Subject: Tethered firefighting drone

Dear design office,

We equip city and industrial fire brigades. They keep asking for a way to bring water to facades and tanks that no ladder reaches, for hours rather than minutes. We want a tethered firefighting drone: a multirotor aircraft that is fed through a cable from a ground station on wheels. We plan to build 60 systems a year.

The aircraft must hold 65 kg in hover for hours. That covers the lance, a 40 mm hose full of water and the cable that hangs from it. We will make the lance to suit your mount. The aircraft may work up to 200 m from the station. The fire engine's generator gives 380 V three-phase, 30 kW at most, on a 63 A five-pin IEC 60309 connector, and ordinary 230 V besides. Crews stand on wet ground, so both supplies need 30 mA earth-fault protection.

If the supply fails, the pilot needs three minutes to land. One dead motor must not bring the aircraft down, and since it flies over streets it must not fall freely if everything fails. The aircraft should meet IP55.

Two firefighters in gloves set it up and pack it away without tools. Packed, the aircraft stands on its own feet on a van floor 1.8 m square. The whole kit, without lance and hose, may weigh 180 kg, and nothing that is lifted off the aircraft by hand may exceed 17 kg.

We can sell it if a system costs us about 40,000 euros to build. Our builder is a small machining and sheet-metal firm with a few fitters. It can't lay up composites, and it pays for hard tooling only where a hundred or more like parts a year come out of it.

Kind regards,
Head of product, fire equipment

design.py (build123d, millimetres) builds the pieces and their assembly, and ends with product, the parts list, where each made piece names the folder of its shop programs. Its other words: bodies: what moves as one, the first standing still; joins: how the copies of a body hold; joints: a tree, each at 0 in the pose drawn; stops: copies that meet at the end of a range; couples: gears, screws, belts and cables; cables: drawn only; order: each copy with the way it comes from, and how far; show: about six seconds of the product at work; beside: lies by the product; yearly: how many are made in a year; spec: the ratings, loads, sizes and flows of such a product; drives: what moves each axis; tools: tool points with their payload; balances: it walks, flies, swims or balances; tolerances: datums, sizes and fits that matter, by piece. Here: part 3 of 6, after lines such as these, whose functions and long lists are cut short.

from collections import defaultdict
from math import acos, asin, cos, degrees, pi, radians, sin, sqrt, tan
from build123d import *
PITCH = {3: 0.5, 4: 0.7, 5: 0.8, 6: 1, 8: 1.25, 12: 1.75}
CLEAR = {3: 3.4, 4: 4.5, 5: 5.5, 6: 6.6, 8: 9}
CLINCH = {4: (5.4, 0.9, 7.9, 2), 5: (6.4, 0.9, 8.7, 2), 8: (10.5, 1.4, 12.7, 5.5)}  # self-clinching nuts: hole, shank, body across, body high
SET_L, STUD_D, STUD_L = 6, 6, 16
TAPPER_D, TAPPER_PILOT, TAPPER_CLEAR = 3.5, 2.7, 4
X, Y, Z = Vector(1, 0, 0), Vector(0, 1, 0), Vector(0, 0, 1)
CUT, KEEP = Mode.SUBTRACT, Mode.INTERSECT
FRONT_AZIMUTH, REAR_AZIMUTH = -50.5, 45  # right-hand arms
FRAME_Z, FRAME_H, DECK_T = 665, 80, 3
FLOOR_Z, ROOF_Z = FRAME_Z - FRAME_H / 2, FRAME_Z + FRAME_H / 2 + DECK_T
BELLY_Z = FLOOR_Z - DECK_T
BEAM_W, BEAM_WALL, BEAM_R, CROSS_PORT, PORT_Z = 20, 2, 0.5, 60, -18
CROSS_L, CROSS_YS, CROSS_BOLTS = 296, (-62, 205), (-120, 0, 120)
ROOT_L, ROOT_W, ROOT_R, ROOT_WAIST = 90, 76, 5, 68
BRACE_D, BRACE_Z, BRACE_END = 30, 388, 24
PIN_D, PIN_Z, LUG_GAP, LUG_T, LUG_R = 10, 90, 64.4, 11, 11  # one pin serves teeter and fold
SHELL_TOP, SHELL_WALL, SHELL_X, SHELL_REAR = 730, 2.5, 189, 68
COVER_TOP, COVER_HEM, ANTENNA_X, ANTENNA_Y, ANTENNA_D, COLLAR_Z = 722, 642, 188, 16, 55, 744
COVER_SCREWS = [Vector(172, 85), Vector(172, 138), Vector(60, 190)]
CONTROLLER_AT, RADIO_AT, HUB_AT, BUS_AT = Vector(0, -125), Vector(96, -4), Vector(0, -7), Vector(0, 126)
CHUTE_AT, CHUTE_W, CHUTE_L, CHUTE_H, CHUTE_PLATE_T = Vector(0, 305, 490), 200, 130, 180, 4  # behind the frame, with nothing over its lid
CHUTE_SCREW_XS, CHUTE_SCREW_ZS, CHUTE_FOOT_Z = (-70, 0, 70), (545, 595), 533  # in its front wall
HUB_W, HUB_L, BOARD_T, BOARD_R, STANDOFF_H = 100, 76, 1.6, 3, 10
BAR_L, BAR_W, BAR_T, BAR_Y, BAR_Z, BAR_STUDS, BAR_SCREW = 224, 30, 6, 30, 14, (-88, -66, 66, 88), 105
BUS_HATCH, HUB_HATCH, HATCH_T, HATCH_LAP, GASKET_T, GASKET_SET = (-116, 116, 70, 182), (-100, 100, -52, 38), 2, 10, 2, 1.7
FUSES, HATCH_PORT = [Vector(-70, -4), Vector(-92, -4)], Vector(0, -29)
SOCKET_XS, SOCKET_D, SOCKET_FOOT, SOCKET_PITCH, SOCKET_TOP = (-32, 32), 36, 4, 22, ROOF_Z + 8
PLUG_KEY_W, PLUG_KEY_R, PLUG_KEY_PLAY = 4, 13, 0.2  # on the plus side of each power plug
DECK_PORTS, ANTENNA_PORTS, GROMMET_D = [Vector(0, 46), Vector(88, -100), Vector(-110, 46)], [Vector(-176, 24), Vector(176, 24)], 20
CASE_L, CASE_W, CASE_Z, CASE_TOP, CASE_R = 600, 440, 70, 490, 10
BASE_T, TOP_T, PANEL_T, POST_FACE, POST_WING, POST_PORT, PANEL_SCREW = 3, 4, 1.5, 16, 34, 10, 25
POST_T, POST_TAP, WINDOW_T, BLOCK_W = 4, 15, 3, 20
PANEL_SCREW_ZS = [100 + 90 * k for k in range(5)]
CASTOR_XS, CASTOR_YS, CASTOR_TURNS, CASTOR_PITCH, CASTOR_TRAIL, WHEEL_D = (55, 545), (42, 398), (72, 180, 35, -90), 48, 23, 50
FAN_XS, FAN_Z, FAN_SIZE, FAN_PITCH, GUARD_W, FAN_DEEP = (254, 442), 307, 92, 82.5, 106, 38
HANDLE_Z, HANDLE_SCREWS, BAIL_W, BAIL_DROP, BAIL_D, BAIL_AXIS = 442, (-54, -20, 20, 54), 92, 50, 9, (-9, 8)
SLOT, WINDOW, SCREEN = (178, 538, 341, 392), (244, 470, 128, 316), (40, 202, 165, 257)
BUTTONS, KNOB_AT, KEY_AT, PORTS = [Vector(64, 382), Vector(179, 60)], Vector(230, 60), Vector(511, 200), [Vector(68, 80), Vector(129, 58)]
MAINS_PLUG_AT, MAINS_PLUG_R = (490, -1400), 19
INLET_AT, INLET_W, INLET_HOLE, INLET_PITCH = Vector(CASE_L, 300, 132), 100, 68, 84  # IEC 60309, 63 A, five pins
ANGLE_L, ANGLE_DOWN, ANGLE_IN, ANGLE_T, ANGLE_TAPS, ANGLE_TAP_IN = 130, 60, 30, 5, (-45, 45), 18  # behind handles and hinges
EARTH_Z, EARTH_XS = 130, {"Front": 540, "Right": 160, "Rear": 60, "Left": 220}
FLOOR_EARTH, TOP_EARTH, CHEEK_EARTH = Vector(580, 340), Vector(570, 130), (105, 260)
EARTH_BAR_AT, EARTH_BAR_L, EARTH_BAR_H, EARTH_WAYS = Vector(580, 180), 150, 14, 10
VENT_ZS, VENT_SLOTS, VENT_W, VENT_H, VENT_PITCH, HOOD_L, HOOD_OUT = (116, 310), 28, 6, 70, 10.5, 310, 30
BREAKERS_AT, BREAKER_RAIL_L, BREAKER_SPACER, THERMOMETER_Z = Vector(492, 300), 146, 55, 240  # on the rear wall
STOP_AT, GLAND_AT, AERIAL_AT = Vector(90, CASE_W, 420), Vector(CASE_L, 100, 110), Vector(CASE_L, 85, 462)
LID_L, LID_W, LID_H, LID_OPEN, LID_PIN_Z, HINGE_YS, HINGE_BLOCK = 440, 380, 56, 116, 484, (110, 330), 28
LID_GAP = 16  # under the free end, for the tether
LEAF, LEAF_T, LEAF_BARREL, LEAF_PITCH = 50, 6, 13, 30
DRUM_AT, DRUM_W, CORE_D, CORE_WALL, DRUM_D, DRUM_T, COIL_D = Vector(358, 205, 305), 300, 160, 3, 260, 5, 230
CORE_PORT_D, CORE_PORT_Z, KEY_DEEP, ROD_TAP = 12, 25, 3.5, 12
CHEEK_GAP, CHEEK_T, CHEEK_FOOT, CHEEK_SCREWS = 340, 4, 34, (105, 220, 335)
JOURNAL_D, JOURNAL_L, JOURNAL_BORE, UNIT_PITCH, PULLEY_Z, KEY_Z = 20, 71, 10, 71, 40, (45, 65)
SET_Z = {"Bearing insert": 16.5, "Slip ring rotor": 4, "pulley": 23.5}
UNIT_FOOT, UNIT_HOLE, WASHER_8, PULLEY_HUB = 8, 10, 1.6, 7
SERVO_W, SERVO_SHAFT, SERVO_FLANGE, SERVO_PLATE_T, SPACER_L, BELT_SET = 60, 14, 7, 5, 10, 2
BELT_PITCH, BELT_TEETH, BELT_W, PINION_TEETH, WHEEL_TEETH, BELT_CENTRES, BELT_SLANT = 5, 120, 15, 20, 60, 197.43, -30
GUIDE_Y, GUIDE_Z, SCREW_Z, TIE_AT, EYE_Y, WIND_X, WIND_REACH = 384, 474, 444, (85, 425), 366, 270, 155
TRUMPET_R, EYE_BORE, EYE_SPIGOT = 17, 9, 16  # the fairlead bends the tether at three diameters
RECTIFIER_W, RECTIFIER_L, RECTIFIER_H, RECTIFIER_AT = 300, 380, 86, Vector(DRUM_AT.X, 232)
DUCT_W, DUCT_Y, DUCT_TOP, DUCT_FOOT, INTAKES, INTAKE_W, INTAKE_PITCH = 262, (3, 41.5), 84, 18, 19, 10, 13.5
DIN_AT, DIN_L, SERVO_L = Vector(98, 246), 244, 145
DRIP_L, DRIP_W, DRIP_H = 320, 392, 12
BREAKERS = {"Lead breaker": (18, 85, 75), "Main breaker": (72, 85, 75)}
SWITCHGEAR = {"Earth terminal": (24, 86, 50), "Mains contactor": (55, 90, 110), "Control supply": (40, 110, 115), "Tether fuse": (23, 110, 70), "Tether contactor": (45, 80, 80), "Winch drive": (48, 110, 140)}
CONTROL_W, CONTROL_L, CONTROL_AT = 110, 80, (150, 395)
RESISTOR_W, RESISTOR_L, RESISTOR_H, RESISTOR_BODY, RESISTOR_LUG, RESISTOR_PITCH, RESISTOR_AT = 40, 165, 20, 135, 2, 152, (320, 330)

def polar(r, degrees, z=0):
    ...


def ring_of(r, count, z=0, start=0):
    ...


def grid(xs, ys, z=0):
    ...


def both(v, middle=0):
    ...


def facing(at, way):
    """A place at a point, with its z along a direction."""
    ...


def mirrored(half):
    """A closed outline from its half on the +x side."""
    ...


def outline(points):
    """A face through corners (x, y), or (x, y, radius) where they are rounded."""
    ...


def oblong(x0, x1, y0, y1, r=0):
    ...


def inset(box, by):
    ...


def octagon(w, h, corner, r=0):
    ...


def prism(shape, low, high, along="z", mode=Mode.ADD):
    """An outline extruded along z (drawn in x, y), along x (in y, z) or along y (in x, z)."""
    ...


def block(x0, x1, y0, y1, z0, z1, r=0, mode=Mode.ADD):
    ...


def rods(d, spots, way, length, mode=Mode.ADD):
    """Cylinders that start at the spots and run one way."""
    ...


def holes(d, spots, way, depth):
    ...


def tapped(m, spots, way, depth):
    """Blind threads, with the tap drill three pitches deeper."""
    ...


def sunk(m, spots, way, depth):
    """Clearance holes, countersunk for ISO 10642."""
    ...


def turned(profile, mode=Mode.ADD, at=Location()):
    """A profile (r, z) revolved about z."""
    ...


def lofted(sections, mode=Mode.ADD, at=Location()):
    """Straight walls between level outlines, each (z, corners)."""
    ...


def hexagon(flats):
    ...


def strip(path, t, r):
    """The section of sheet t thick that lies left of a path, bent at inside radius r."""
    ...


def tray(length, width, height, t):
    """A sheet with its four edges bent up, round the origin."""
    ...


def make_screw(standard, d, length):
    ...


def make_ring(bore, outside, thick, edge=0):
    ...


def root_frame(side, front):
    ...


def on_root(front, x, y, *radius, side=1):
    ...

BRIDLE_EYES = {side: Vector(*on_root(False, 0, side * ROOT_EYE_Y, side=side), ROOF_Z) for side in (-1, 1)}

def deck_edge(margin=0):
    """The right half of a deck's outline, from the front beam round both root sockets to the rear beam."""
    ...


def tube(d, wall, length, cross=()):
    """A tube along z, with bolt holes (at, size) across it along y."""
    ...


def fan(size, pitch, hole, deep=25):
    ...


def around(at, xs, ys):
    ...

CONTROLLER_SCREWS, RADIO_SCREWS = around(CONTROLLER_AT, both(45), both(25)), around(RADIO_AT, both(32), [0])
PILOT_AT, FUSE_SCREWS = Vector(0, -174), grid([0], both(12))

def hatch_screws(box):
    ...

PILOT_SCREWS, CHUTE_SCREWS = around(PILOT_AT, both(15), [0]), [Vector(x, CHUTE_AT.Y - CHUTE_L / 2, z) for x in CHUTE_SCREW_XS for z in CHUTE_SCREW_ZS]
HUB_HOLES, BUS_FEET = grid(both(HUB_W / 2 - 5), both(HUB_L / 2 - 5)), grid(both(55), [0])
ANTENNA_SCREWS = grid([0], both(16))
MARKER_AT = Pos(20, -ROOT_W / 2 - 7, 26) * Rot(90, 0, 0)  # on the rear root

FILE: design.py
def shoulder_cover():
    edge = deck_edge(7)
    plan = [(SHELL_X + 1, -58), (SHELL_X + 1, -88), on_root(True, -4, ROOT_W / 2 + 9), (edge[3][0] + 12, 0), *edge[4:], (0.4, edge[-1][1]), (0.4, 184), (153, 184), (153, 60), (122, 36)]
    foot = Vector(ANTENNA_X, ANTENNA_Y, COVER_TOP)
    with BuildPart() as cover:
        prism([p[:2] for p in plan], COVER_HEM, COVER_TOP)
        chamfer(cover.edges().group_by(Axis.Z)[-1].filter_by(lambda e: e.center().X > 1), 7)
        turned([(0, -7), (39, -7), (35, COLLAR_Z - COVER_TOP, 3), (0, COLLAR_Z - COVER_TOP)], at=Pos(foot))
        prism(mirrored(deck_edge(2)), COVER_HEM, ROOF_Z + 5.5, mode=CUT)
        prism(offset(outline([p[:2] for p in plan]), -10, kind=Kind.INTERSECTION, mode=Mode.PRIVATE).face(), ROOF_Z, COVER_TOP - 2.5, mode=CUT)
        holes(60, [foot - Z * 12], Z, COLLAR_Z - COVER_TOP + 5)
        holes(ANTENNA_D + 0.4, [foot + Z * (COLLAR_Z - COVER_TOP - 4)], Z, 4)
        holes(12, [foot], Z, 30)
        holes(CLEAR[4], [foot + p for p in ANTENNA_SCREWS], Z, 30)
        rods(12, [p + Z * ROOF_Z for p in COVER_SCREWS], Z, COVER_TOP - ROOF_Z - 2)
        holes(CLEAR[3], [p + Z * ROOF_Z for p in COVER_SCREWS], Z, 4)
        holes(8.5, [p + Z * (ROOF_Z + 4) for p in COVER_SCREWS], Z, 30)
        block(*both(5, BRIDLE_EYES[1].X), *both(19, BRIDLE_EYES[1].Y), ROOF_Z, COVER_TOP, 4, CUT)
        prism(oblong(*both(5, CROSS_PORT), COVER_HEM - 5, FRAME_Z + PORT_Z + 5, 4), CROSS_YS[1], CHUTE_AT.Y, "y", CUT)  # for the parachute's lead
        with Locations(root_frame(1, False) * Pos(MARKER_AT.position)):  # the camera's lead goes in, and up over the deck
            Box(5, 14, 5, mode=CUT)
            with Locations((0, 6.5, 12)):
                Box(5, 10, 26, mode=CUT)
        notch = Pos(ROOT_L / 2 - 2, 0, 0) * Plane.YZ.location * outline(mirrored([(32, -40), (32, 36, 31)]))
        extrude(root_frame(1, False) * notch, amount=14, dir=polar(1, REAR_AZIMUTH), mode=CUT)
    return cover.part


def make_right_cover():
    return shoulder_cover()


def make_left_cover():
    with BuildPart() as cover:
        add(mirror(shoulder_cover(), Plane.YZ, mode=Mode.PRIVATE))
    return cover.part


def make_satellite_antenna():
    with BuildPart() as antenna:
        turned([(0, 0), (ANTENNA_D / 2, 0), (ANTENNA_D / 2 - 1, 35, 6), (0, 35)])
        holes(4, ANTENNA_SCREWS, Z, 9)
    return antenna.part


def make_rear_camera():
    with BuildPart() as camera:
        lofted([(0, oblong(-19, 19, -18, 18, 5)), (12, oblong(-16, 16, -15, 15, 5))])
        turned([(0, 12), (7, 12), (7, 16, 3), (0, 16)])
    return camera.part


# ---------------------------------------------------------------- avionics and power
def finned_case(w, length, h, screws):
    with BuildPart() as case:
        block(*both(w / 2), *both(length / 2), 0, h - 8, 5)
        with Locations((0, 0, h - 4)), GridLocations(8, 0, w // 8 - 1, 1):
            Box(2, length - 10, 8)
        holes(4, screws, Z, 9)
    return case.part


def make_flight_controller():
    return finned_case(110, 68, 36, [p - CONTROLLER_AT for p in CONTROLLER_SCREWS])


def make_radio():
    return finned_case(80, 56, 28, [p - RADIO_AT for p in RADIO_SCREWS])


def make_pilot_camera():
    with BuildPart() as camera:
        block(-24, 24, -10, 22, -62, 0, 5)
        prism(oblong(-40, 40, -70, -54, 4), -14, 16, "y")
        rods(34, [Vector(-20, 0, -84)], X, 40)
        rods(18, [Vector(0, 0, -84)], Vector(0, -1, -0.3), 24)
        for side in (-1, 1):  # the link's aerials
            rods(7, [Vector(side * 36, 0, -64)], Vector(side * 0.45, -0.1, -1), 58)
        holes(4, [p - PILOT_AT for p in PILOT_SCREWS], -Z, 9)
    return camera.part


def make_parachute():
    with BuildPart() as canister:
        block(*both(CHUTE_W / 2), *both(CHUTE_L / 2), 0, CHUTE_H, 11)
        chamfer(canister.edges().group_by(Axis.Z)[-1], 5)
        holes(4, [p - CHUTE_AT for p in CHUTE_SCREWS], Y, 9)
    return canister.part


def make_chute_plate():
    """Bolted under the rear beam, and bent down along the canister's front wall."""
    x, y, wall, foot = CROSS_BOLTS[-1] + 14, CROSS_YS[1], CHUTE_AT.Y - CHUTE_L / 2, CHUTE_FOOT_Z - BELLY_Z
    with BuildPart() as plate:
        prism(strip([(wall, foot), (wall, 0), (y - 13, 0)], CHUTE_PLATE_T, 6), *both(x), "x")
        prism(oblong(*both(x), y - 13, CHUTE_AT.Y, 6), foot, 0, mode=KEEP)
        prism(mirrored([(CHUTE_SCREW_XS[-1] + 12, foot, 8), (x, -24), (x, 0)]), 0, wall, "y", KEEP)
        holes(CLEAR[5], grid(CROSS_BOLTS, [y]), -Z, CHUTE_PLATE_T)
        holes(CLEAR[4], [p - Z * BELLY_Z for p in CHUTE_SCREWS], -Y, CHUTE_PLATE_T)
    return plate.part


def board(w, length, spots):
    with BuildPart() as pcb:
        block(*both(w / 2), *both(length / 2), 0, BOARD_T, BOARD_R)
        holes(3.2, spots, Z, BOARD_T)
    return pcb.part


def make_hub_board():
    return board(HUB_W, HUB_L, HUB_HOLES)


BAR_SCREWS = grid(both(BAR_SCREW), [0])
BAR_THREADS = grid([*BAR_STUDS, *(x for at in SOCKET_XS for x in both(SOCKET_PITCH / 2, at))], [0])


def make_bus_carrier():
    with BuildPart() as carrier:
        block(*both(BAR_L / 2 + 2), *both(BAR_Y + BAR_W / 2 + 2), 0, BAR_Z, 4)
        for side in (-1, 1):  # a wall between the poles' lugs
            block(*sorted((side * (SOCKET_XS[1] + 22), side * BAR_L / 2)), -3, 3, BAR_Z, BAR_Z + 26)
        for y in both(BAR_Y):
            block(*both(BAR_STUDS[-1] + 9), y - 11, y + 11, 3, BAR_Z, 4, CUT)
            holes(TAPPER_PILOT, [p + Vector(0, y, BAR_Z) for p in BAR_SCREWS], -Z, 10)
        holes(TAPPER_PILOT, BUS_FEET, Z, 12)
    return carrier.part


def make_busbar():
    with BuildPart() as bar:
        block(*both(BAR_L / 2), *both(BAR_W / 2), 0, BAR_T, 3)
        holes(6, BAR_THREADS, Z, BAR_T)
        holes(TAPPER_CLEAR, BAR_SCREWS, Z, BAR_T)
    return bar.part


def hatch(box, thick):
    block(*box, 0, thick, 5)
    holes(CLEAR[3], hatch_screws(box), Z, thick)


def make_bus_hatch():
    with BuildPart() as cover:
        hatch(BUS_HATCH, HATCH_T)
        holes(SOCKET_D + 0.2, around(BUS_AT, SOCKET_XS, [0]), Z, HATCH_T)
    return cover.part


def make_hub_hatch():
    with BuildPart() as cover:
        hatch(HUB_HATCH, HATCH_T)
        holes(GROMMET_D, [HATCH_PORT], Z, HATCH_T)
    return cover.part


def gasket(box):
    with BuildPart() as seal:
        hatch(box, GASKET_T)
        block(*inset(box, HATCH_LAP), 0, GASKET_T, 4, CUT)
    return seal.part


def make_bus_gasket():
    return gasket(BUS_HATCH)


def make_hub_gasket():
    return gasket(HUB_HATCH)


def make_terminal_screw():
    with BuildPart() as screw:
        add(Pos(0, 0, 1.5) * make_screw("ISO4762", 6, 12))
        rods(14, [Vector()], Z, 1.5)
    return screw.part


def make_avionics_fuse():
    with BuildPart() as holder:
        block(-8, 8, -19, 19, 0, 16, 3)
        block(-6, 6, -13, 13, 16, 32, 3)
        holes(4, FUSE_SCREWS, Z, 9)
    return holder.part


def make_cable_lug():
    with BuildPart() as lug:
        block(-7, 7, -7, 12, 0, 2.5, 3)
        rods(11, [Vector(0, 14, 1)], Z, 18)
        holes(6.4, [Vector()], Z, 2.5)
    return lug.part


def bushing(d, below, head_d, head_h, round_off=0, bore=0):
    """A panel part: a threaded barrel under z = 0 and a head above."""
    with BuildPart() as part:
        turned([(bore / 2, -below), (d / 2, -below), (d / 2, 0), (head_d / 2, 0), (head_d / 2, head_h, round_off), (bore / 2, head_h)])
    return part.part


SOCKET_H, SOCKET_SCREWS = SOCKET_TOP - FLOOR_Z - BAR_Z - BAR_T, grid(both(SOCKET_PITCH / 2), both(BAR_Y))


def make_power_socket():
    """A copper foot on each busbar, plus on the keyway's side; its O-ring seals in the hatch."""
    with BuildPart() as socket:
        block(-20, 20, *both(BAR_Y + 12), 0, SOCKET_FOOT, 3)
        block(-20, 20, -20, 20, 0, 16, 3)
        rods(SOCKET_D, [Vector()], Z, SOCKET_H)
        holes(22, [Z * SOCKET_H], -Z, 20)
        block(*both(PLUG_KEY_W / 2 + PLUG_KEY_PLAY), 0, PLUG_KEY_R + PLUG_KEY_PLAY, SOCKET_H - 20, SOCKET_H, mode=CUT)
        holes(CLEAR[6], SOCKET_SCREWS, Z, SOCKET_FOOT)
    return socket.part


def make_power_plug(side):
    """The hood fits its keyed insert either way round, and leads the cables to one side."""
    with BuildPart() as plug:
        rods(22, [Vector()], -Z, 18)
        block(*both(PLUG_KEY_W / 2), 0, PLUG_KEY_R, -18, 0)
        prism([(side * 50, 6, 4), (side * 22, 0), (-side * 20, 0, 3), (-side * 20, 32, 6), (side * 50, 32, 4)], -21, 21, "y")
    return plug.part


def make_work_lamp():
    with BuildPart() as lamp:
        rods(BRACE_D + 8, [-X * 18], X, 36)
        block(-12, 12, -8, 8, -30, 0)
        prism(oblong(-46, 46, -72, -24, 10), -20, 20, "y")
        with Locations(*[facing(Vector(x, -20, z), -Y) for x in range(-30, 31, 15) for z in (-56, -40)]):
            Cone(6.5, 4, 3, align=(Align.CENTER, Align.CENTER, Align.MIN))
        holes(BRACE_D, [-X * 18], X, 36)
    return lamp.part


# ---------------------------------------------------------------- station: case
CASE_FLOOR, CASE_ROOF = CASE_Z + BASE_T, CASE_TOP - TOP_T
POST_SPOTS = grid((POST_PORT, CASE_L - POST_PORT), (POST_PORT, CASE_W - POST_PORT))
CASTORS, CASTOR_BOLTS = grid(CASTOR_XS, CASTOR_YS), grid(both(CASTOR_PITCH / 2), both(CASTOR_PITCH / 2))
DUCT_SCREWS, EARTH_BAR_SCREWS = grid(both(DUCT_W / 2 + DUCT_FOOT - 7), (DUCT_Y[0] + 9, DUCT_Y[1] - 9)), grid([0], both(EARTH_BAR_L / 2 - 6))
RECTIFIER_SCREWS, DIN_SCREWS = grid(both(RECTIFIER_W / 2 - 20), both(RECTIFIER_L / 2 - 20)), grid([0], both(DIN_L / 2 - 15))
FOOT_X = CHEEK_GAP / 2 + CHEEK_FOOT - 10
WINDOW_SCREWS = grid((WINDOW[0] + 7, (WINDOW[0] + WINDOW[1]) / 2, WINDOW[1] - 7), (WINDOW[2] + 7, WINDOW[3] - 7))
FAN_SCREWS_92 = grid(both(FAN_PITCH / 2), both(FAN_PITCH / 2))


def make_base_plate():
    with BuildPart() as plate:
        block(0, CASE_L, 0, CASE_W, 0, BASE_T, CASE_R)
        holes(CLEAR[5], POST_SPOTS + [RECTIFIER_AT + p for p in RECTIFIER_SCREWS] + grid(both(FOOT_X, DRUM_AT.X), CHEEK_SCREWS), Z, BASE_T)
        holes(CLEAR[6], [c + p for c in CASTORS for p in CASTOR_BOLTS], Z, BASE_T)
        holes(CLINCH[4][0], [DIN_AT + p for p in DIN_SCREWS], Z, BASE_T)
        holes(CLEAR[4], [p + X * RECTIFIER_AT.X for p in DUCT_SCREWS] + [EARTH_BAR_AT + p for p in EARTH_BAR_SCREWS], Z, BASE_T)
        holes(STUD_D, [FLOOR_EARTH], Z, BASE_T)
        holes(10, grid(both(DRIP_L / 2 - 2, RECTIFIER_AT.X), (95, 345)), Z, BASE_T)  # drains
        with BuildSketch(), Locations((RECTIFIER_AT.X, sum(DUCT_Y) / 2 + 2)), GridLocations(INTAKE_PITCH, 0, INTAKES, 1):  # the rectifier's own air
            SlotOverall(30, INTAKE_W, rotation=90)
        extrude(amount=BASE_T, mode=CUT)
    return plate.part


def make_intake_duct():
    """It keeps the drum's warm air from the rectifier's fans."""
    x, foot, top = DUCT_W / 2, DUCT_W / 2 + DUCT_FOOT, DUCT_TOP
    with BuildPart() as duct:
        prism(strip([(-foot, 0), (PANEL_T - x, 0), (PANEL_T - x, top), (x - PANEL_T, top), (x - PANEL_T, 0), (foot, 0)], PANEL_T, 2), *DUCT_Y, "y")
        holes(CLEAR[4], DUCT_SCREWS, Z, PANEL_T)
    return duct.part


EARTH_CLAMPS = grid([0], [12 * (k - (EARTH_WAYS - 1) / 2) for k in range(EARTH_WAYS)], EARTH_BAR_H)


def make_earth_bar():
    with BuildPart() as bar:
        block(-6, 6, *both(EARTH_BAR_L / 2), 0, EARTH_BAR_H)
        holes(6, EARTH_CLAMPS, -Z, 8)
        holes(4, EARTH_BAR_SCREWS, Z, 9)
    return bar.part


ANGLE_IN_Y = PANEL_T + ANGLE_TAP_IN
TOP_SCREWS = grid([CASE_L / 2 + x for x in ANGLE_TAPS], (ANGLE_IN_Y, CASE_W - ANGLE_IN_Y)) + grid([ANGLE_IN_Y], [y + s for y in HINGE_YS for s in ANGLE_TAPS])


def make_top_plate():
    with BuildPart() as plate:
        block(0, CASE_L, 0, CASE_W, 0, TOP_T, CASE_R)
        for opening in (SLOT, inset(WINDOW, 14), inset(SCREEN, 4)):
            block(*opening, 0, TOP_T, 3, CUT)
        sunk(5, [p + Z * TOP_T for p in POST_SPOTS + TOP_SCREWS], -Z, TOP_T)
        holes(STUD_D, [TOP_EARTH], Z, TOP_T)
        holes(4, WINDOW_SCREWS, Z, TOP_T)
        holes(22.2, [*BUTTONS, KNOB_AT, KEY_AT, *PORTS], Z, TOP_T)
    return plate.part


POST_SECTION = [(0, 0, CASE_R), (POST_FACE, 0), (POST_FACE, PANEL_T), (POST_WING, PANEL_T), (POST_WING, PANEL_T + POST_T), (POST_FACE, PANEL_T + POST_T, 2), (POST_FACE, POST_FACE, 6),
                (PANEL_T + POST_T, POST_FACE, 2), (PANEL_T + POST_T, POST_WING), (PANEL_T, POST_WING), (PANEL_T, POST_FACE), (0, POST_FACE)]


def make_corner_post():
    with BuildPart() as post:
        prism(POST_SECTION, CASE_FLOOR, CASE_ROOF)
        holes(5 - PITCH[5], [Vector(POST_PORT, POST_PORT, CASE_FLOOR)], Z, CASE_ROOF - CASE_FLOOR)
        holes(5, [Vector(POST_PORT, POST_PORT, CASE_FLOOR)], Z, POST_TAP)
        holes(5, [Vector(POST_PORT, POST_PORT, CASE_ROOF)], -Z, POST_TAP)
        holes(4, [Vector(PANEL_SCREW, PANEL_T, z) for z in PANEL_SCREW_ZS], Y, POST_T)
        holes(4, [Vector(PANEL_T, PANEL_SCREW, z) for z in PANEL_SCREW_ZS], X, POST_T)
    return post.part


def panel_screws(length):
    return grid((PANEL_SCREW, length - PANEL_SCREW), PANEL_SCREW_ZS)


def panel(wall, length, bores):
    """Seen from outside: x from its left corner, y the height, z outward. bores: (size, spots)."""
    with BuildPart() as sheet:
        block(POST_FACE + 0.3, length - POST_FACE - 0.3, CASE_FLOOR + 0.3, CASE_ROOF - 0.3, -PANEL_T, 0, 1)
        for d, spots in [(CLEAR[4], panel_screws(length)), (STUD_D, [Vector(EARTH_XS[wall], EARTH_Z)]), *bores]:
            holes(d, spots, -Z, PANEL_T)
    return sheet.part


HANDLE_SPOTS = grid([CASE_L / 2 + x for x in HANDLE_SCREWS], [HANDLE_Z + 8])
INLET_SPOT, INLET_BOLTS = Vector(INLET_AT.Y, INLET_AT.Z), grid(both(INLET_PITCH / 2), both(INLET_PITCH / 2))
LEAF_SPOTS = [Vector(CASE_W - y + s, LID_PIN_Z - LEAF_PITCH / 2) for y in HINGE_YS for s in both(LEAF_PITCH / 2)]


def make_front_panel():
    fans = grid(FAN_XS, [FAN_Z])
    return panel("Front", CASE_L, [(CLEAR[4], HANDLE_SPOTS), (FAN_SIZE - 4, fans), (5.5, [f + p for f in fans for p in FAN_SCREWS_92])])


VENTS, HOOD_SCREWS = grid([CASE_L - DRUM_AT.X], VENT_ZS), grid((-135, 0, 135), [VENT_H / 2 + 18])
THERMOMETER_SPOT = Vector(CASE_L - DRUM_AT.X, THERMOMETER_Z)
BREAKER_SCREWS, FLAP_SCREWS, FLAP_AXIS = grid(both(BREAKER_RAIL_L / 2 - 7), [0]), grid(both(54), both(31)), Vector(0, 34, 24)


def make_rear_panel():
    screws = HANDLE_SPOTS + [at + p for at in VENTS for p in HOOD_SCREWS] + [BREAKERS_AT + p for p in BREAKER_SCREWS + FLAP_SCREWS]
    with BuildPart() as sheet:
        add(panel("Rear", CASE_L, [(CLEAR[4], screws), (22.2, [Vector(CASE_L - STOP_AT.X, STOP_AT.Z), THERMOMETER_SPOT])]))
        block(*both(46, BREAKERS_AT.X), *both(23.5, BREAKERS_AT.Y), -PANEL_T, 0, 0.5, CUT)
        with BuildSketch(Plane.XY.offset(-PANEL_T)), Locations(*VENTS), GridLocations(VENT_PITCH, 0, VENT_SLOTS, 1):
            SlotOverall(VENT_H, VENT_W, rotation=90)
        extrude(amount=PANEL_T, mode=CUT)
    return sheet.part


def make_rain_hood():
    top = VENT_H / 2
    with BuildPart() as hood:
        prism(strip([(-top - 10, HOOD_OUT), (top - 8, HOOD_OUT), (top + 7, 0), (top + 26, 0)], PANEL_T, 2), *both(HOOD_L / 2), "x")
        holes(CLEAR[4], HOOD_SCREWS, Z, PANEL_T)
    return hood.part


def make_breaker_window():
    y, z = FLAP_AXIS.Y, FLAP_AXIS.Z
    with BuildPart() as frame:
        block(-59, 59, -38, 38, 0, 3, 4)
        block(-49, 49, -27, 27, 0, z - 4, 2)
        block(-46, 46, -23.5, 23.5, 0, z - 4, mode=CUT)
        for x in both(38):
            block(*both(7, x), y - 1, y + 4, 0, z + 10)
        rods(3, [FLAP_AXIS - X * 40], X, 80)
        holes(CLEAR[4], FLAP_SCREWS, Z, 3)
    return frame.part


def make_breaker_flap():
    y, z = FLAP_AXIS.Y, FLAP_AXIS.Z
    with BuildPart() as flap:
        block(-49, 49, -32, y - 4, z - 4, z - 1, 2)
        block(-30.8, 30.8, y - 5, y, z - 4, z - 1)
        rods(7, [FLAP_AXIS - X * 30.8], X, 61.6)
        holes(3.2, [FLAP_AXIS - X * 31], X, 62)
    return flap.part


def make_rail_spacer():
    with BuildPart() as spacer:
        prism(hexagon(7), 0, BREAKER_SPACER)
        for at, way in ((Vector(), Z), (Z * BREAKER_SPACER, -Z)):
            holes(4, [at], way, 10)
    return spacer.part


def make_coil_thermometer():
    return bushing(22, 44, 26, 4, 1)


def make_left_panel():
    return panel("Left", CASE_W, [(CLEAR[5], LEAF_SPOTS)])

def make_right_panel():
    return panel("Right", CASE_W, [(25.4, [Vector(GLAND_AT.Y, GLAND_AT.Z)]), (22.2, [Vector(AERIAL_AT.Y, AERIAL_AT.Z)]), (INLET_HOLE, [INLET_SPOT]), (CLEAR[5], [INLET_SPOT + p for p in INLET_BOLTS])])


ANGLE_HOLES = [(CLEAR[4], grid(HANDLE_SCREWS, [CASE_ROOF - HANDLE_SPOTS[0].Y])), (CLEAR[5], grid(both(LEAF_PITCH / 2), [CASE_ROOF - LEAF_SPOTS[0].Y]))]
ANGLE_THREADS = grid(ANGLE_TAPS, [0], ANGLE_TAP_IN)


def make_wall_angle():
    """Its corner along x; the long leg, along y, lies on the wall."""
    with BuildPart() as angle:
        prism([(0, 0), (ANGLE_DOWN, 0), (ANGLE_DOWN, ANGLE_T), (ANGLE_T, ANGLE_T), (ANGLE_T, ANGLE_IN), (0, ANGLE_IN)], *both(ANGLE_L / 2), "x")
        for d, spots in ANGLE_HOLES:
            holes(d, spots, Z, ANGLE_T)
        holes(5, ANGLE_THREADS, Y, ANGLE_T)
    return angle.part


def make_earth_stud():
    with BuildPart() as stud:
        turned([(0, 0), (STUD_D / 2, 0), (STUD_D / 2, STUD_L - 0.6), (STUD_D / 2 - 0.6, STUD_L), (0, STUD_L)])
    return stud.part


def make_earth_tag():
    with BuildPart() as tag:
        block(-6, 11, -6, 6, 0, 1, 5)
        rods(7, [Vector(9, 0, 3.8)], X, 14)
        holes(6.4, [Vector()], Z, 1)
    return tag.part


def make_mains_inlet():
    with BuildPart() as inlet:
        block(*both(INLET_W / 2), *both(INLET_W / 2), 0, 6, 8)
        turned([(0, -28), (33, -28), (33, 6), (36, 6), (35, 62), (31, 62), (31, 6), (0, 6)])
        rods(8, ring_of(18.25, 5, 6, -90), Z, 48)
        holes(CLEAR[5], INLET_BOLTS, Z, 6)
    return inlet.part


def make_station_lid():
    """Upside down, its hinged wall toward -x."""
    with BuildPart() as lid:
        tray(LID_L, LID_W, LID_H, PANEL_T)
        block(LID_L / 2 - PANEL_T, LID_L / 2, *both(LID_W / 2), LID_H - LID_GAP, LID_H, mode=CUT)
        high = LID_H - (LID_PIN_Z + LEAF_PITCH / 2 - CASE_TOP)
        holes(CLEAR[5], [Vector(-LID_L / 2, y - CASE_W / 2 + s, high) for y in HINGE_YS for s in both(LEAF_PITCH / 2)], X, PANEL_T)
    return lid.part


def make_hinge_block():
    with BuildPart() as spacer:
        block(*both(BLOCK_W / 2), *both(LEAF / 2), 0, HINGE_BLOCK)
        holes(CLEAR[5], grid([0], both(LEAF_PITCH / 2)), Z, HINGE_BLOCK)
    return spacer.part


def leaf_holes(side):
    return grid([side * LEAF_PITCH / 2], both(LEAF_PITCH / 2))


def hinge_leaf(side, low, high):
    inner = LEAF_BARREL / 2 + 0.3
    with BuildPart() as leaf:
        block(*sorted((side * inner, side * LEAF / 2)), *both(LEAF / 2), 0, LEAF_T, 2)
        block(*sorted((0, side * (inner + 3))), low, high, 0, LEAF_T)
        rods(LEAF_BARREL, [Vector(0, low, LEAF_BARREL / 2)], Y, high - low)
        if side < 0:
            rods(6, [Vector(0, low, LEAF_BARREL / 2)], Y, LEAF - 0.5)
        else:
            holes(6.04, [Vector(0, low, LEAF_BARREL / 2)], Y, high - low)
        holes(5, leaf_holes(side), Z, LEAF_T)
    return leaf.part


def make_fixed_leaf():
    return hinge_leaf(-1, -LEAF / 2, 6)


def make_moving_leaf():
    return hinge_leaf(1, 6.2, LEAF / 2)


def make_window_frame():
    with BuildPart() as frame:
        block(*WINDOW, 0, PANEL_T, 6)
        block(*inset(WINDOW, 14), 0, PANEL_T, 3, CUT)
        holes(CLEAR[4], WINDOW_SCREWS, Z, PANEL_T)
    return frame.part


def make_window():
    with BuildPart() as pane:
        block(*WINDOW, 0, WINDOW_T, 6)
        holes(5.5, WINDOW_SCREWS, Z, WINDOW_T)
    return pane.part


def make_touch_screen():
    with BuildPart() as screen:
        block(*SCREEN, 0, 1.5, 2)
        block(*inset(SCREEN, 4.2), -30, 0, 3)
    return screen.part


def make_push_button():
    with BuildPart() as button:
        add(bushing(22, 30, 25, 2.2, 1))
        rods(17, [Vector()], Z, 2.8)
    return button.part


def make_tension_knob():
    with BuildPart() as knob:
        add(bushing(22, 30, 28, 3))
        turned([(0, 3), (18, 3), (18, 24, 2), (0, 24)])
    return knob.part


def make_key_switch():
    with BuildPart() as switch:
        add(bushing(22, 36, 28, 8, 2))
        prism(mirrored([(5, 8), (5, 14), (12, 20, 4), (12, 34, 6)]), -2.5, 2.5, "y")
    return switch.part


def make_data_socket():
    with BuildPart() as socket:
        add(bushing(22, 24, 27, 2.5, 1))
        block(-6.5, 6.5, -3, 3, -8, 2.5, mode=CUT)
    return socket.part


def make_stop_button():
    with BuildPart() as button:
        add(bushing(22, 45, 29, 12))
        turned([(0, 12), (11, 12), (11, 18), (20, 20), (20, 32, 8), (0, 32)])
    return button.part


def make_bluetooth_aerial():
    with BuildPart() as aerial:
        add(bushing(22, 14, 28, 6))
        prism(oblong(-16, 16, -14, 40, 9), 6, 26)
    return aerial.part


def make_gland():
    with BuildPart() as gland:
        add(bushing(25, 10, 28, 30, 6, 13))
        prism(hexagon(30), 0, 6)
        holes(13, [Vector()], Z, 6)
    return gland.part


def make_case_fan():
    return fan(FAN_SIZE, FAN_PITCH, 4.3, FAN_DEEP)


def make_fan_guard():
    with BuildPart() as guard:
        block(*both(GUARD_W / 2), *both(GUARD_W / 2), 0, 10, 5)
        holes(FAN_SIZE - 2, [Vector()], Z, 10)
        rods(34, [Z * 7], Z, 3)
        for r in (22, 27.5, 33, 38.5):
            turned(oblong(r, r + 2.2, 7, 10))
        with Locations((0, 0, 8.5)), PolarLocations(31, 8, 22.5):
            Box(31, 2.5, 3)
        sunk(5, [p + Z * 10 for p in FAN_SCREWS_92], -Z, 10)
    return guard.part


def make_fan_screw():
    with BuildPart() as screw:
        turned([(0, -17), (1.8, -17), (2.5, -15.5), (2.5, -3.1), (5.6, 0), (0, 0)])
        prism(hexagon(3), -1.7, 0, mode=CUT)
    return screw.part


def make_handle_plate():
    y, z = BAIL_AXIS
    with BuildPart() as plate:
        block(-65, 65, -16, 16, 0, 2, 5)
        rods(BAIL_D + 3, [Vector(-36, y, z)], X, 72)
        block(-36, 36, y - 3, y + 3, 0, z)
        holes(BAIL_D + 0.2, [Vector(-36, y, z)], X, 72)
        for x in both(BAIL_W / 2):  # the bail stops on these when it is lifted
            block(x - 4, x + 4, y + BAIL_D / 2, y + BAIL_D / 2 + 2.5, 0, z + 9)
        holes(CLEAR[4], grid(HANDLE_SCREWS, [8]), Z, 2)
    return plate.part


def make_handle_bail():
    y, z = BAIL_AXIS
    with BuildPart() as bail:
        path = Pos(0, 0, z) * outline(oblong(*both(BAIL_W / 2), y - BAIL_DROP, y, 6)).outer_wire()
        sweep(Plane(path @ 0, z_dir=path % 0).location * Face(Wire.make_circle(BAIL_D / 2)), path)
    return bail.part


def make_castor_plate():
    with BuildPart() as plate:
        block(-30, 30, -30, 30, -2, 0, 5)
        holes(6.2, CASTOR_BOLTS, -Z, 2)
        turned([(0, -2), (14.4, -2), (18.4, -5.6), (4, -5.6), (4, -12.2), (5.8, -12.2), (3.6, -14), (0, -14)])
    return plate.part


AXLE_AT = Vector(-CASTOR_TRAIL, 0, WHEEL_D / 2 - CASE_Z)


PEDAL_AT = Vector(-33, 0, -14.5)


def castor_fork(braked):
    heel = [(-38, -10, 3), (-38, -22)] if braked else [(-20, -10)]
    with BuildPart() as fork:
        prism(strip([(14.5, -60), (14.5, -10), (-14.5, -10), (-14.5, -60)], 2, 3), -40, 20, "x")
        prism([(20, -10), *heel, (AXLE_AT.X - 10, AXLE_AT.Z - 12, 8), (AXLE_AT.X + 8, AXLE_AT.Z - 8, 6), (20, -18)], -20, 20, "y", KEEP)
        turned([(0, -10), (20, -10), (18.4, -5.7), (0, -5.7)])
        holes(8.2, [Vector()], -Z, 13)
        rods(6, [AXLE_AT - Y * 18], Y, 36)
        for way in (Y, -Y):
            rods(11, [AXLE_AT + way * 14.5], way, 4)
        if braked:
            block(-40, -20.5, -12.5, 12.5, -16, -10, mode=CUT)
            rods(5, [PEDAL_AT - Y * 15.5], Y, 31)
    return fork.part


def make_brake_pedal():
    x, z = PEDAL_AT.X, PEDAL_AT.Z
    with BuildPart() as pedal:
        prism([(x + 4, z + 4, 3.5), (x + 4, z - 4, 3.5), (x - 9, z - 3.3), (x - 40, z - 6.3, 1), (x - 40, z - 3.7, 1), (x - 9, z - 0.7), (x - 2, z + 4, 3)], -12.1, 12.1, "y")
        holes(5.2, [PEDAL_AT - Y * 13], Y, 26)
    return pedal.part


def make_castor_wheel():
    r = WHEEL_D / 2
    with BuildPart() as wheel:
        turned([(3.1, -12.3), (7.4, -12.3), (7.4, -6), (17, -6), (19, -10), (r, -10, 3), (r, 10, 3), (19, 10), (17, 6), (7.4, 6), (7.4, 12.3), (3.1, 12.3)], at=facing(AXLE_AT, Y))
    return wheel.part


# ---------------------------------------------------------------- station: winch and switchgear
SERVO_AT = (DRUM_AT.Y + BELT_CENTRES * cos(radians(BELT_SLANT)), DRUM_AT.Z + BELT_CENTRES * sin(radians(BELT_SLANT)))
SERVO_BOLTS, UNIT_BOLTS = grid(both(24), both(44)), [(y, DRUM_AT.Z) for y in both(UNIT_PITCH / 2, DRUM_AT.Y)]
SERVO_NUTS = [(SERVO_AT[0] + p.X, SERVO_AT[1] + p.Y) for p in SERVO_BOLTS]
JOURNAL_SCREWS, SERVO_SCREWS, STEPPER_SCREWS = ring_of(23, 4, 0, 45), ring_of(35, 4, 0, 45), grid(both(15.5), both(15.5))
CONTROL_HOLES = grid(both(CONTROL_W / 2 - 5), both(CONTROL_L / 2 - 5))
CONTROL_SOCKETS = [Vector(15 * k - 37.5, y) for y in both(33) for k in range(6)] + [Vector(-49, 0)]
RESISTOR_SCREWS = grid([0], both(RESISTOR_PITCH / 2))
RESISTOR_TAPS = [(RESISTOR_AT[0], RESISTOR_AT[1] + p.Y) for p in RESISTOR_SCREWS]
UNIT_Z, RING_ARM = CHEEK_GAP / 2 + CHEEK_T - DRUM_W / 2 - DRUM_T, 48
CHEEK_PLAN = [(85, CASE_FLOOR), (355, CASE_FLOOR), (355, 120, 10), (416, 160, 10), (416, CASE_ROOF - 2, 4), (350, CASE_ROOF - 2, 6), (330, 445, 10), (68, 445, 10), (68, 340, 20), (85, 200, 20)]


def cheek(side, bores):
    """Its inner face at x = 0 and its foot bent outward; bores: (size, spots in y and z)."""
    foot = [(side * CHEEK_FOOT, CASE_FLOOR), (0, CASE_FLOOR), (0, CASE_ROOF)]
    with BuildPart() as plate:
        prism(strip(foot[::-side], CHEEK_T, 6), 0, CASE_W, "y")
        prism(CHEEK_PLAN, *both(CHEEK_FOOT), "x", KEEP)
        prism(oblong(120, 310, 120, 225, 20), *both(CHEEK_T), "x", CUT)
        if side > 0:  # the servo is drawn out through this notch
            prism(oblong(SERVO_AT[0] - SERVO_W / 2 - BELT_SET - 1, CASE_W, *both(SERVO_W / 2 + 2, SERVO_AT[1]), 4), 0, CHEEK_T, "x", CUT)
        holes(CLEAR[5], grid([side * (CHEEK_FOOT - 10)], CHEEK_SCREWS, CASE_FLOOR), Z, CHEEK_T)
        common = [(34, [(DRUM_AT.Y, DRUM_AT.Z)]), (CLINCH[8][0], UNIT_BOLTS), (CLEAR[5], [(GUIDE_Y, GUIDE_Z), TIE_AT]), (STUD_D, [CHEEK_EARTH])]
        for d, spots in common + bores:
            holes(d, [Vector(0, y, z) for y, z in spots], X * side, CHEEK_T)
    return plate.part


def make_left_cheek():
    return cheek(-1, [(22.4, [(GUIDE_Y, SCREW_Z)]), (CLEAR[3], [(GUIDE_Y + p.X, SCREW_Z + p.Y) for p in STEPPER_SCREWS]),
                      (3, [(CONTROL_AT[0] + p.X, CONTROL_AT[1] + p.Y) for p in CONTROL_HOLES]), (4, [(DRUM_AT.Y, DRUM_AT.Z - RING_ARM), *RESISTOR_TAPS])])


def make_right_cheek():
    return cheek(1, [(10, [(GUIDE_Y, SCREW_Z)]), (CLINCH[5][0], SERVO_NUTS)])


def make_servo_plate():
    with BuildPart() as plate:
        block(-38, 38, -55, 55, 0, SERVO_PLATE_T, 6)
        holes(50.4, [Vector()], Z, SERVO_PLATE_T)
        holes(5, SERVO_SCREWS, Z, SERVO_PLATE_T)
        with BuildSketch(), Locations(*SERVO_BOLTS):  # to tighten the belt
            SlotCenterToCenter(2 * BELT_SET, CLEAR[5])
        extrude(amount=SERVO_PLATE_T, mode=CUT)
    return plate.part


def make_drip_tray():
    """What a wet tether sheds runs out at its open corners, clear of the rectifier."""
    with BuildPart() as pan:
        tray(DRIP_L, DRIP_W, DRIP_H, PANEL_T)
    return pan.part


def make_drum_core():
    with BuildPart() as core:
        add(tube(CORE_D, CORE_WALL, DRUM_W))
        holes(CORE_PORT_D, [Vector(0, CORE_D / 2, CORE_PORT_Z)], -Y, 10)
    return core.part


def make_drum_flange():
    with BuildPart() as flange:
        rods(DRUM_D, [Vector()], Z, DRUM_T)
        holes(24.2, [Vector()], Z, DRUM_T)
        holes(5, JOURNAL_SCREWS, Z, DRUM_T)
        holes(30, ring_of(54, 6) + ring_of(104, 12), Z, DRUM_T)
    return flange.part


JOURNAL_OUTSIDE = [(11.5, -4), (12, -3.5), (12, 0), (32, 0), (32, 6), (13, 6), (13, UNIT_Z + 0.5), (JOURNAL_D / 2 - 0.01, UNIT_Z + 0.5), (JOURNAL_D / 2 - 0.01, JOURNAL_L - 1), (JOURNAL_D / 2 - 1.01, JOURNAL_L)]


def make_drum_journal():
    with BuildPart() as journal:
        turned([*JOURNAL_OUTSIDE, (JOURNAL_BORE / 2, JOURNAL_L), (JOURNAL_BORE / 2, -4)])
        holes(CLEAR[5], JOURNAL_SCREWS, Z, 6)
        prism(oblong(-3, 3, *KEY_Z, 3), JOURNAL_D / 2 - KEY_DEEP, JOURNAL_D, "x", CUT)
    return journal.part


def make_parallel_key():
    with BuildPart() as key:
        prism(oblong(-3, 3, *KEY_Z, 3), JOURNAL_D / 2 - KEY_DEEP, 12.5, "x")
    return key.part


def make_bearing_housing():
    with BuildPart() as housing:
        prism(mirrored([(0, -31, 24), (54.5, 0, 9.5), (0, 31, 24)]), 0, UNIT_FOOT)
        rods(50, [Vector()], Z, 14)
        holes(40, [Vector()], Z, 14)
        holes(UNIT_HOLE, grid(both(UNIT_PITCH / 2), [0]), Z, UNIT_FOOT)
    return housing.part


def make_bearing_insert():
    with BuildPart() as insert:
        turned([(JOURNAL_D / 2, 0.5), (19.95, 0.5), (19.95, 13), (15, 13), (15, 20), (JOURNAL_D / 2, 20)])
        holes(4, [Z * SET_Z["Bearing insert"]], -X, 15)
    return insert.part


def pitch_radius(teeth):
    return teeth * BELT_PITCH / (2 * pi)


def pulley(teeth, bore, hub_d, key):
    """HTD 5M: the flanged teeth from z = 0, the hub above them."""
    r = pitch_radius(teeth) - 0.57
    with BuildPart() as wheel:
        rods(2 * r, [Z * 1.5], Z, BELT_W + 2)
        holes(3.3, ring_of(r - 0.6, teeth, 1.5), Z, BELT_W + 2)
        rods(2 * r + 5, [Vector(), Z * (BELT_W + 3.5)], Z, 1.5)
        rods(hub_d, [Z * (BELT_W + 5)], Z, PULLEY_HUB)
        holes(bore, [Vector()], Z, BELT_W + 5 + PULLEY_HUB)
        holes(4, [Z * SET_Z["pulley"]], -X, hub_d)
        block(0, bore / 2 + key / 2 - 0.2, *both(key / 2), 0, BELT_W + 5 + PULLEY_HUB, mode=CUT)  # DIN 6885
    return wheel.part


def make_drum_pulley():
    return pulley(WHEEL_TEETH, JOURNAL_D, 50, 6)


def make_servo_pulley():
    return pulley(PINION_TEETH, SERVO_SHAFT, 25, 5)


def belt_point(s, h):
    """s along the pitch line, anticlockwise from where the belt comes onto the drum's pulley, and h outside it."""
    big, small = pitch_radius(WHEEL_TEETH), pitch_radius(PINION_TEETH)
    a = acos((big - small) / BELT_CENTRES)
    run, far = BELT_CENTRES * sin(a), X * BELT_CENTRES
    for length, centre, r, start in ((big * (2 * pi - 2 * a), Vector(), big, a), (run, Vector(), big, -a), (small * 2 * a, far, small, -a), (2 * run, far, small, a)):
        if s <= length:
            if length in (run, 2 * run):
                return centre + polar(r + h, degrees(start)) + polar(s, degrees(start) + 90)
            return centre + polar(r + h, degrees(start + s / r))
        s -= length


BELT_PHASE = degrees(acos((pitch_radius(WHEEL_TEETH) - pitch_radius(PINION_TEETH)) / BELT_CENTRES))
BELT_WRAP = pitch_radius(WHEEL_TEETH) * radians(360 - 2 * BELT_PHASE)
BELT_RUN = BELT_CENTRES * sin(radians(BELT_PHASE))
PINION_PHASE = BELT_SLANT - BELT_PHASE + degrees((BELT_PITCH / 2 - (BELT_WRAP + BELT_RUN) % BELT_PITCH) / pitch_radius(PINION_TEETH))


def make_winch_belt():
    tooth = [(-1.5, -0.57), (-1, -2.1), (1, -2.1), (1.5, -0.57)]
    inside = [belt_point((k + 0.5) * BELT_PITCH + u, h) for k in range(BELT_TEETH) for u, h in tooth]
    marks = [0, BELT_WRAP / 2, BELT_WRAP, BELT_WRAP + BELT_RUN, BELT_WRAP + BELT_RUN + pitch_radius(PINION_TEETH) * radians(BELT_PHASE), BELT_TEETH * BELT_PITCH - BELT_RUN]
    a, b, c, d, e, f = (belt_point(s, 1.2) for s in marks)
    back = Wire([Edge.make_three_point_arc(a, b, c), Edge.make_line(c, d), Edge.make_three_point_arc(d, e, f), Edge.make_line(f, a)])
    with BuildPart() as belt:
        prism(Face(back, [Wire.make_polygon(inside)]), 0, BELT_W)
    return belt.part


def make_winch_servo():
    with BuildPart() as servo:
        block(*both(SERVO_W / 2), *both(SERVO_W / 2), -SERVO_FLANGE, 0, 4)
        prism(octagon(SERVO_W, SERVO_W, 17.5), -SERVO_L, 0)
        rods(50, [Vector()], Z, 3)
        holes(SERVO_SHAFT + 0.1, [Z * 3], -Z, 40)
        holes(CLEAR[5], SERVO_SCREWS, -Z, SERVO_FLANGE)
    return servo.part


def make_servo_shaft():
    with BuildPart() as shaft:
        rods(SERVO_SHAFT, [-Z * 37], Z, 67)
        prism(oblong(-2.5, 2.5, 8, 28, 2.5), 0, SERVO_SHAFT / 2 + 2, "x")
    return shaft.part


def make_slip_ring_stator():
    with BuildPart() as stator:
        turned(oblong(18.05, 35, PULLEY_Z + 8, PULLEY_Z + 58))
        block(-8, 8, -RING_ARM - 8, -30, PULLEY_Z + 8, PULLEY_Z + 11, 3)
        rods(12, [Vector(0, -RING_ARM, UNIT_Z)], Z, PULLEY_Z + 8 - UNIT_Z)
        holes(CLEAR[4], [Vector(0, -RING_ARM, UNIT_Z)], Z, 40)
    return stator.part


def make_slip_ring_rotor():
    with BuildPart() as rotor:
        add(make_ring(JOURNAL_D, 36, 58))
        holes(4, [Z * SET_Z["Slip ring rotor"]], -X, 18)
    return rotor.part


ROD_OUTSIDE = [(PIN_D / 2 - 0.5, 0), (PIN_D / 2, 0.5), (PIN_D / 2, CHEEK_GAP - 0.5), (PIN_D / 2 - 0.5, CHEEK_GAP)]


def make_guide_rod():
    with BuildPart() as rod:
        turned([*ROD_OUTSIDE, (0, CHEEK_GAP), (0, 0)])
        tapped(5, [Vector()], Z, ROD_TAP)
        tapped(5, [Z * CHEEK_GAP], -Z, ROD_TAP)
    return rod.part


def make_wind_stepper():
    with BuildPart() as stepper:
        prism(octagon(42.3, 42.3, 4.5), -68, 0)
        rods(22, [Vector()], Z, 2)
        holes(8.1, [Z * 2], -Z, 32)
        holes(3, STEPPER_SCREWS, -Z, 5)
    return stepper.part


def make_lead_screw():
    with BuildPart() as screw:
        rods(8, [-Z * 30], Z, CHEEK_GAP + 32)
        rods(7.96, [Vector()], Z, CHEEK_GAP + 12)  # its end is turned to a journal
    return screw.part


NUT_SCREWS = grid(both(10), [0])


def make_lead_nut():
    with BuildPart() as nut:
        turned([(4, -3.5), (13, -3.5), (13, 0), (5.1, 0), (5.1, 11.5), (4, 11.5)])
        holes(3.6, NUT_SCREWS, -Z, 3.5)
    return nut.part


CARRIAGE_W, EYE_Z = 28, CASE_ROOF - 2


def make_wind_carriage():
    end = CARRIAGE_W / 2
    with BuildPart() as carriage:
        prism([(GUIDE_Y - 15, SCREW_Z - 13, 6), (GUIDE_Y + 15, SCREW_Z - 13, 6), (GUIDE_Y + 15, EYE_Z, 4), (EYE_Y - 12, EYE_Z, 3), (EYE_Y - 12, EYE_Z - 12, 3), (GUIDE_Y - 15, EYE_Z - 12, 3)], -end, end, "x")
        holes(PIN_D + 0.6, [Vector(-end, GUIDE_Y, GUIDE_Z)], X, CARRIAGE_W)
        holes(10.6, [Vector(-end, GUIDE_Y, SCREW_Z)], X, CARRIAGE_W)
        holes(TAPPER_PILOT, [Vector(-end, GUIDE_Y + p.X, SCREW_Z) for p in NUT_SCREWS], X, 12)
        holes(EYE_SPIGOT + 0.5, [Vector(0, EYE_Y, EYE_Z)], -Z, 30)
    return carriage.part


def make_fairlead():
    r, rim, high = EYE_BORE / 2, EYE_BORE / 2 + TRUMPET_R + 1.5, TRUMPET_R + 2
    with BuildPart() as eye:
        turned([(r + 2.5, -11), (EYE_SPIGOT / 2, -11), (EYE_SPIGOT / 2, 0), (11, 0), (rim, high - 4), (rim, high), (r, high, TRUMPET_R), (r, -4, TRUMPET_R)])
    return eye.part


def make_tether_plug():
    with BuildPart() as plug:
        turned([(0, 0), (9, 0), (11, 18), (14, 18), (14, 26), (9, 26), (9, 52), (14, 52), (14, 72, 2), (8, 72), (8, 78), (0, 78)])
    return plug.part


def make_mains_plug():
    with BuildPart() as plug:
        turned([(0, 0), (8, 0), (10, 22), (0, 22)])
        prism(oblong(-30, 30, -MAINS_PLUG_R, 36, 6), 20, 80)  # holds the breaker, and lies flat on the ground
        rods(37, [Z * 80], Z, 18)
        rods(4.8, grid(both(9.5), [0], 98), Z, 19)
    return plug.part


def make_rectifier():
    with BuildPart() as module:
        block(*both(RECTIFIER_W / 2), *both(RECTIFIER_L / 2), 0, RECTIFIER_H, 3)
        holes(74, grid((-90, 0, 90), [-RECTIFIER_L / 2], RECTIFIER_H / 2), Y, 6)
        holes(5, RECTIFIER_SCREWS, Z, 10)
    return module.part


def make_braking_resistor():
    """It takes what the servo generates while the aircraft pulls the tether out; the cheek cools and earths it."""
    with BuildPart() as resistor:
        block(*both(RESISTOR_W / 2), *both(RESISTOR_L / 2), 0, RESISTOR_LUG, 3)
        prism(oblong(*both(RESISTOR_W / 2), 0, RESISTOR_H), *both(RESISTOR_BODY / 2), "y")
        holes(CLEAR[4], RESISTOR_SCREWS, Z, RESISTOR_LUG)
    return resistor.part


def make_control_board():
    return board(CONTROL_W, CONTROL_L, CONTROL_HOLES)


DIN_SECTION = [(13.5, 0), (13.5, 6.5), (17.5, 6.5), (17.5, 7.5), (12.5, 7.5), (12.5, 1)]  # EN 60715, 35 x 7.5


def din_rail(length, screws):
    with BuildPart() as rail:
        prism(mirrored(DIN_SECTION), *both(length / 2), "y")
        holes(CLEAR[4], screws, Z, 1)
    return rail.part


RAIL_SPACERS = grid([0], [p.X for p in BREAKER_SCREWS])


def rail_unit(name):
    w, length, high = (SWITCHGEAR | BREAKERS)[name]
    with BuildPart() as unit:
        prism(mirrored([(0, 7.5), (17.5, 7.5), (17.5, 6.5), (15, 6.5), (15, 3), (length / 2, 3), (length / 2, high - 20), (23, high - 20), (23, high)]), 0, w, "y")
    return unit.part


# ---------------------------------------------------------------- where each copy stands, and how it comes in
PLACES, BODIES = defaultdict(list), {"airframe": []}
JOINS, JOINTS, STOPS, COUPLES, DRIVES, CABLES, ORDER = [], [], [], [], [], [], []


def point(frame, at=(0, 0, 0)):
    return [round(v, 3) for v in (frame * Pos(at)).position]


def heading(frame, way):
    return [round(v, 5) for v in (frame * Pos(way)).position - frame.position]


class Bench:
    """Notes copies, and the steps that bring them in, in a sub-assembly's own frame."""

    def __init__(self, frame, body, steps=None):
        self.frame, self.body, self.steps = frame, body, [] if steps is None else steps

    def at(self, place=Location(), body=None):
        return Bench(self.frame * place, body or self.body, self.steps)

    def aside(self, place=Location(), body=None):
        return Bench(self.frame * place, body or self.body)

    def copy(self, piece, place=Location(), body=None):
        PLACES[piece].append(self.frame * place)
        name = f"{piece}-{len(PLACES[piece])}"
        BODIES.setdefault(body or self.body, []).append(name)
        return name

    def step(self, names, way, travel, then=None):
        route = {"path": [heading(self.frame, way * travel), heading(self.frame, then)]} if then else {"from": heading(self.frame, way), "travel": travel}
        self.steps.append({"put": list(names), **route})

    def put(self, piece, place=Location(), way=Z, travel=100, then=None, **joins):
        name = self.copy(piece, place)
        self.step([name], way, travel, then)
        for kind, others in joins.items():
            JOINS.extend([name, other, kind] for other in ([others] if isinstance(others, str) else others))
        return name

    def fasten(self, piece, spots, way, travel=30, then=None):
        names = [self.copy(piece, facing(p, way)) for p in spots]
        self.step(names, way, travel, then)
        return names

    def bolt(self, screw, nut, spots, way, grip, then=None):
        self.fasten(screw, spots, way, grip + 20)
        self.fasten(nut, [p - way * grip for p in spots], -way, 14, then)

    def mount(self, group, name, way, travel, then=None):
        self.steps.append({"group": name, "steps": group.steps})
        self.step([f"@{name}"], way, travel, then)

    def joint(self, name, on, at, axis, kind="hinge", **words):
        JOINTS.append({"name": name, "type": kind, "on": on, "moves": name, "at": point(self.frame, at), "axis": heading(self.frame, axis), **words})

    def via(self, at, way=None):
        return [self.body, point(self.frame, at), way and heading(self.frame, Vector(way).normalized())]

    def wire(self, d, colour, *route):
        """A cable through points of this frame, or through via() of any; where no way is given it heads from the last point to the next."""
        route = [p if isinstance(p, list) else self.via(p) for p in route]
        for last, here, following in zip(route[:1] + route, route, route[1:] + route[-1:]):
            here[2] = here[2] or heading(Location(), (Vector(following[1]) - Vector(last[1])).normalized())
        CABLES.append({"d": d, "finish": f"{colour} rubber", "through": route})


def thread(d, pitch, start, end, male=False):
    return {"male": male, "d": d, "pitch": pitch, "from": list(start), "to": list(end)}


def threads(m, spots, way, depth):
    return [thread(m, PITCH[m], p, p + way * depth) for p in spots]


def made(folder, material, finish, **words):
    return {"folder": folder, "material": material, "finish": finish, **words}


def bought(name, material, finish, grams, **words):
    return {"bought": name, "material": material, "finish": finish, "grams": grams, **words}


air = Bench(Location(), "airframe", ORDER)

# Frame
lower_deck = air.put("Lower deck", Pos(0, 0, BELLY_Z))
for p in DECK_PORTS:
    air.put("Grommet", Pos(p + Z * BELLY_Z), snap=lower_deck)
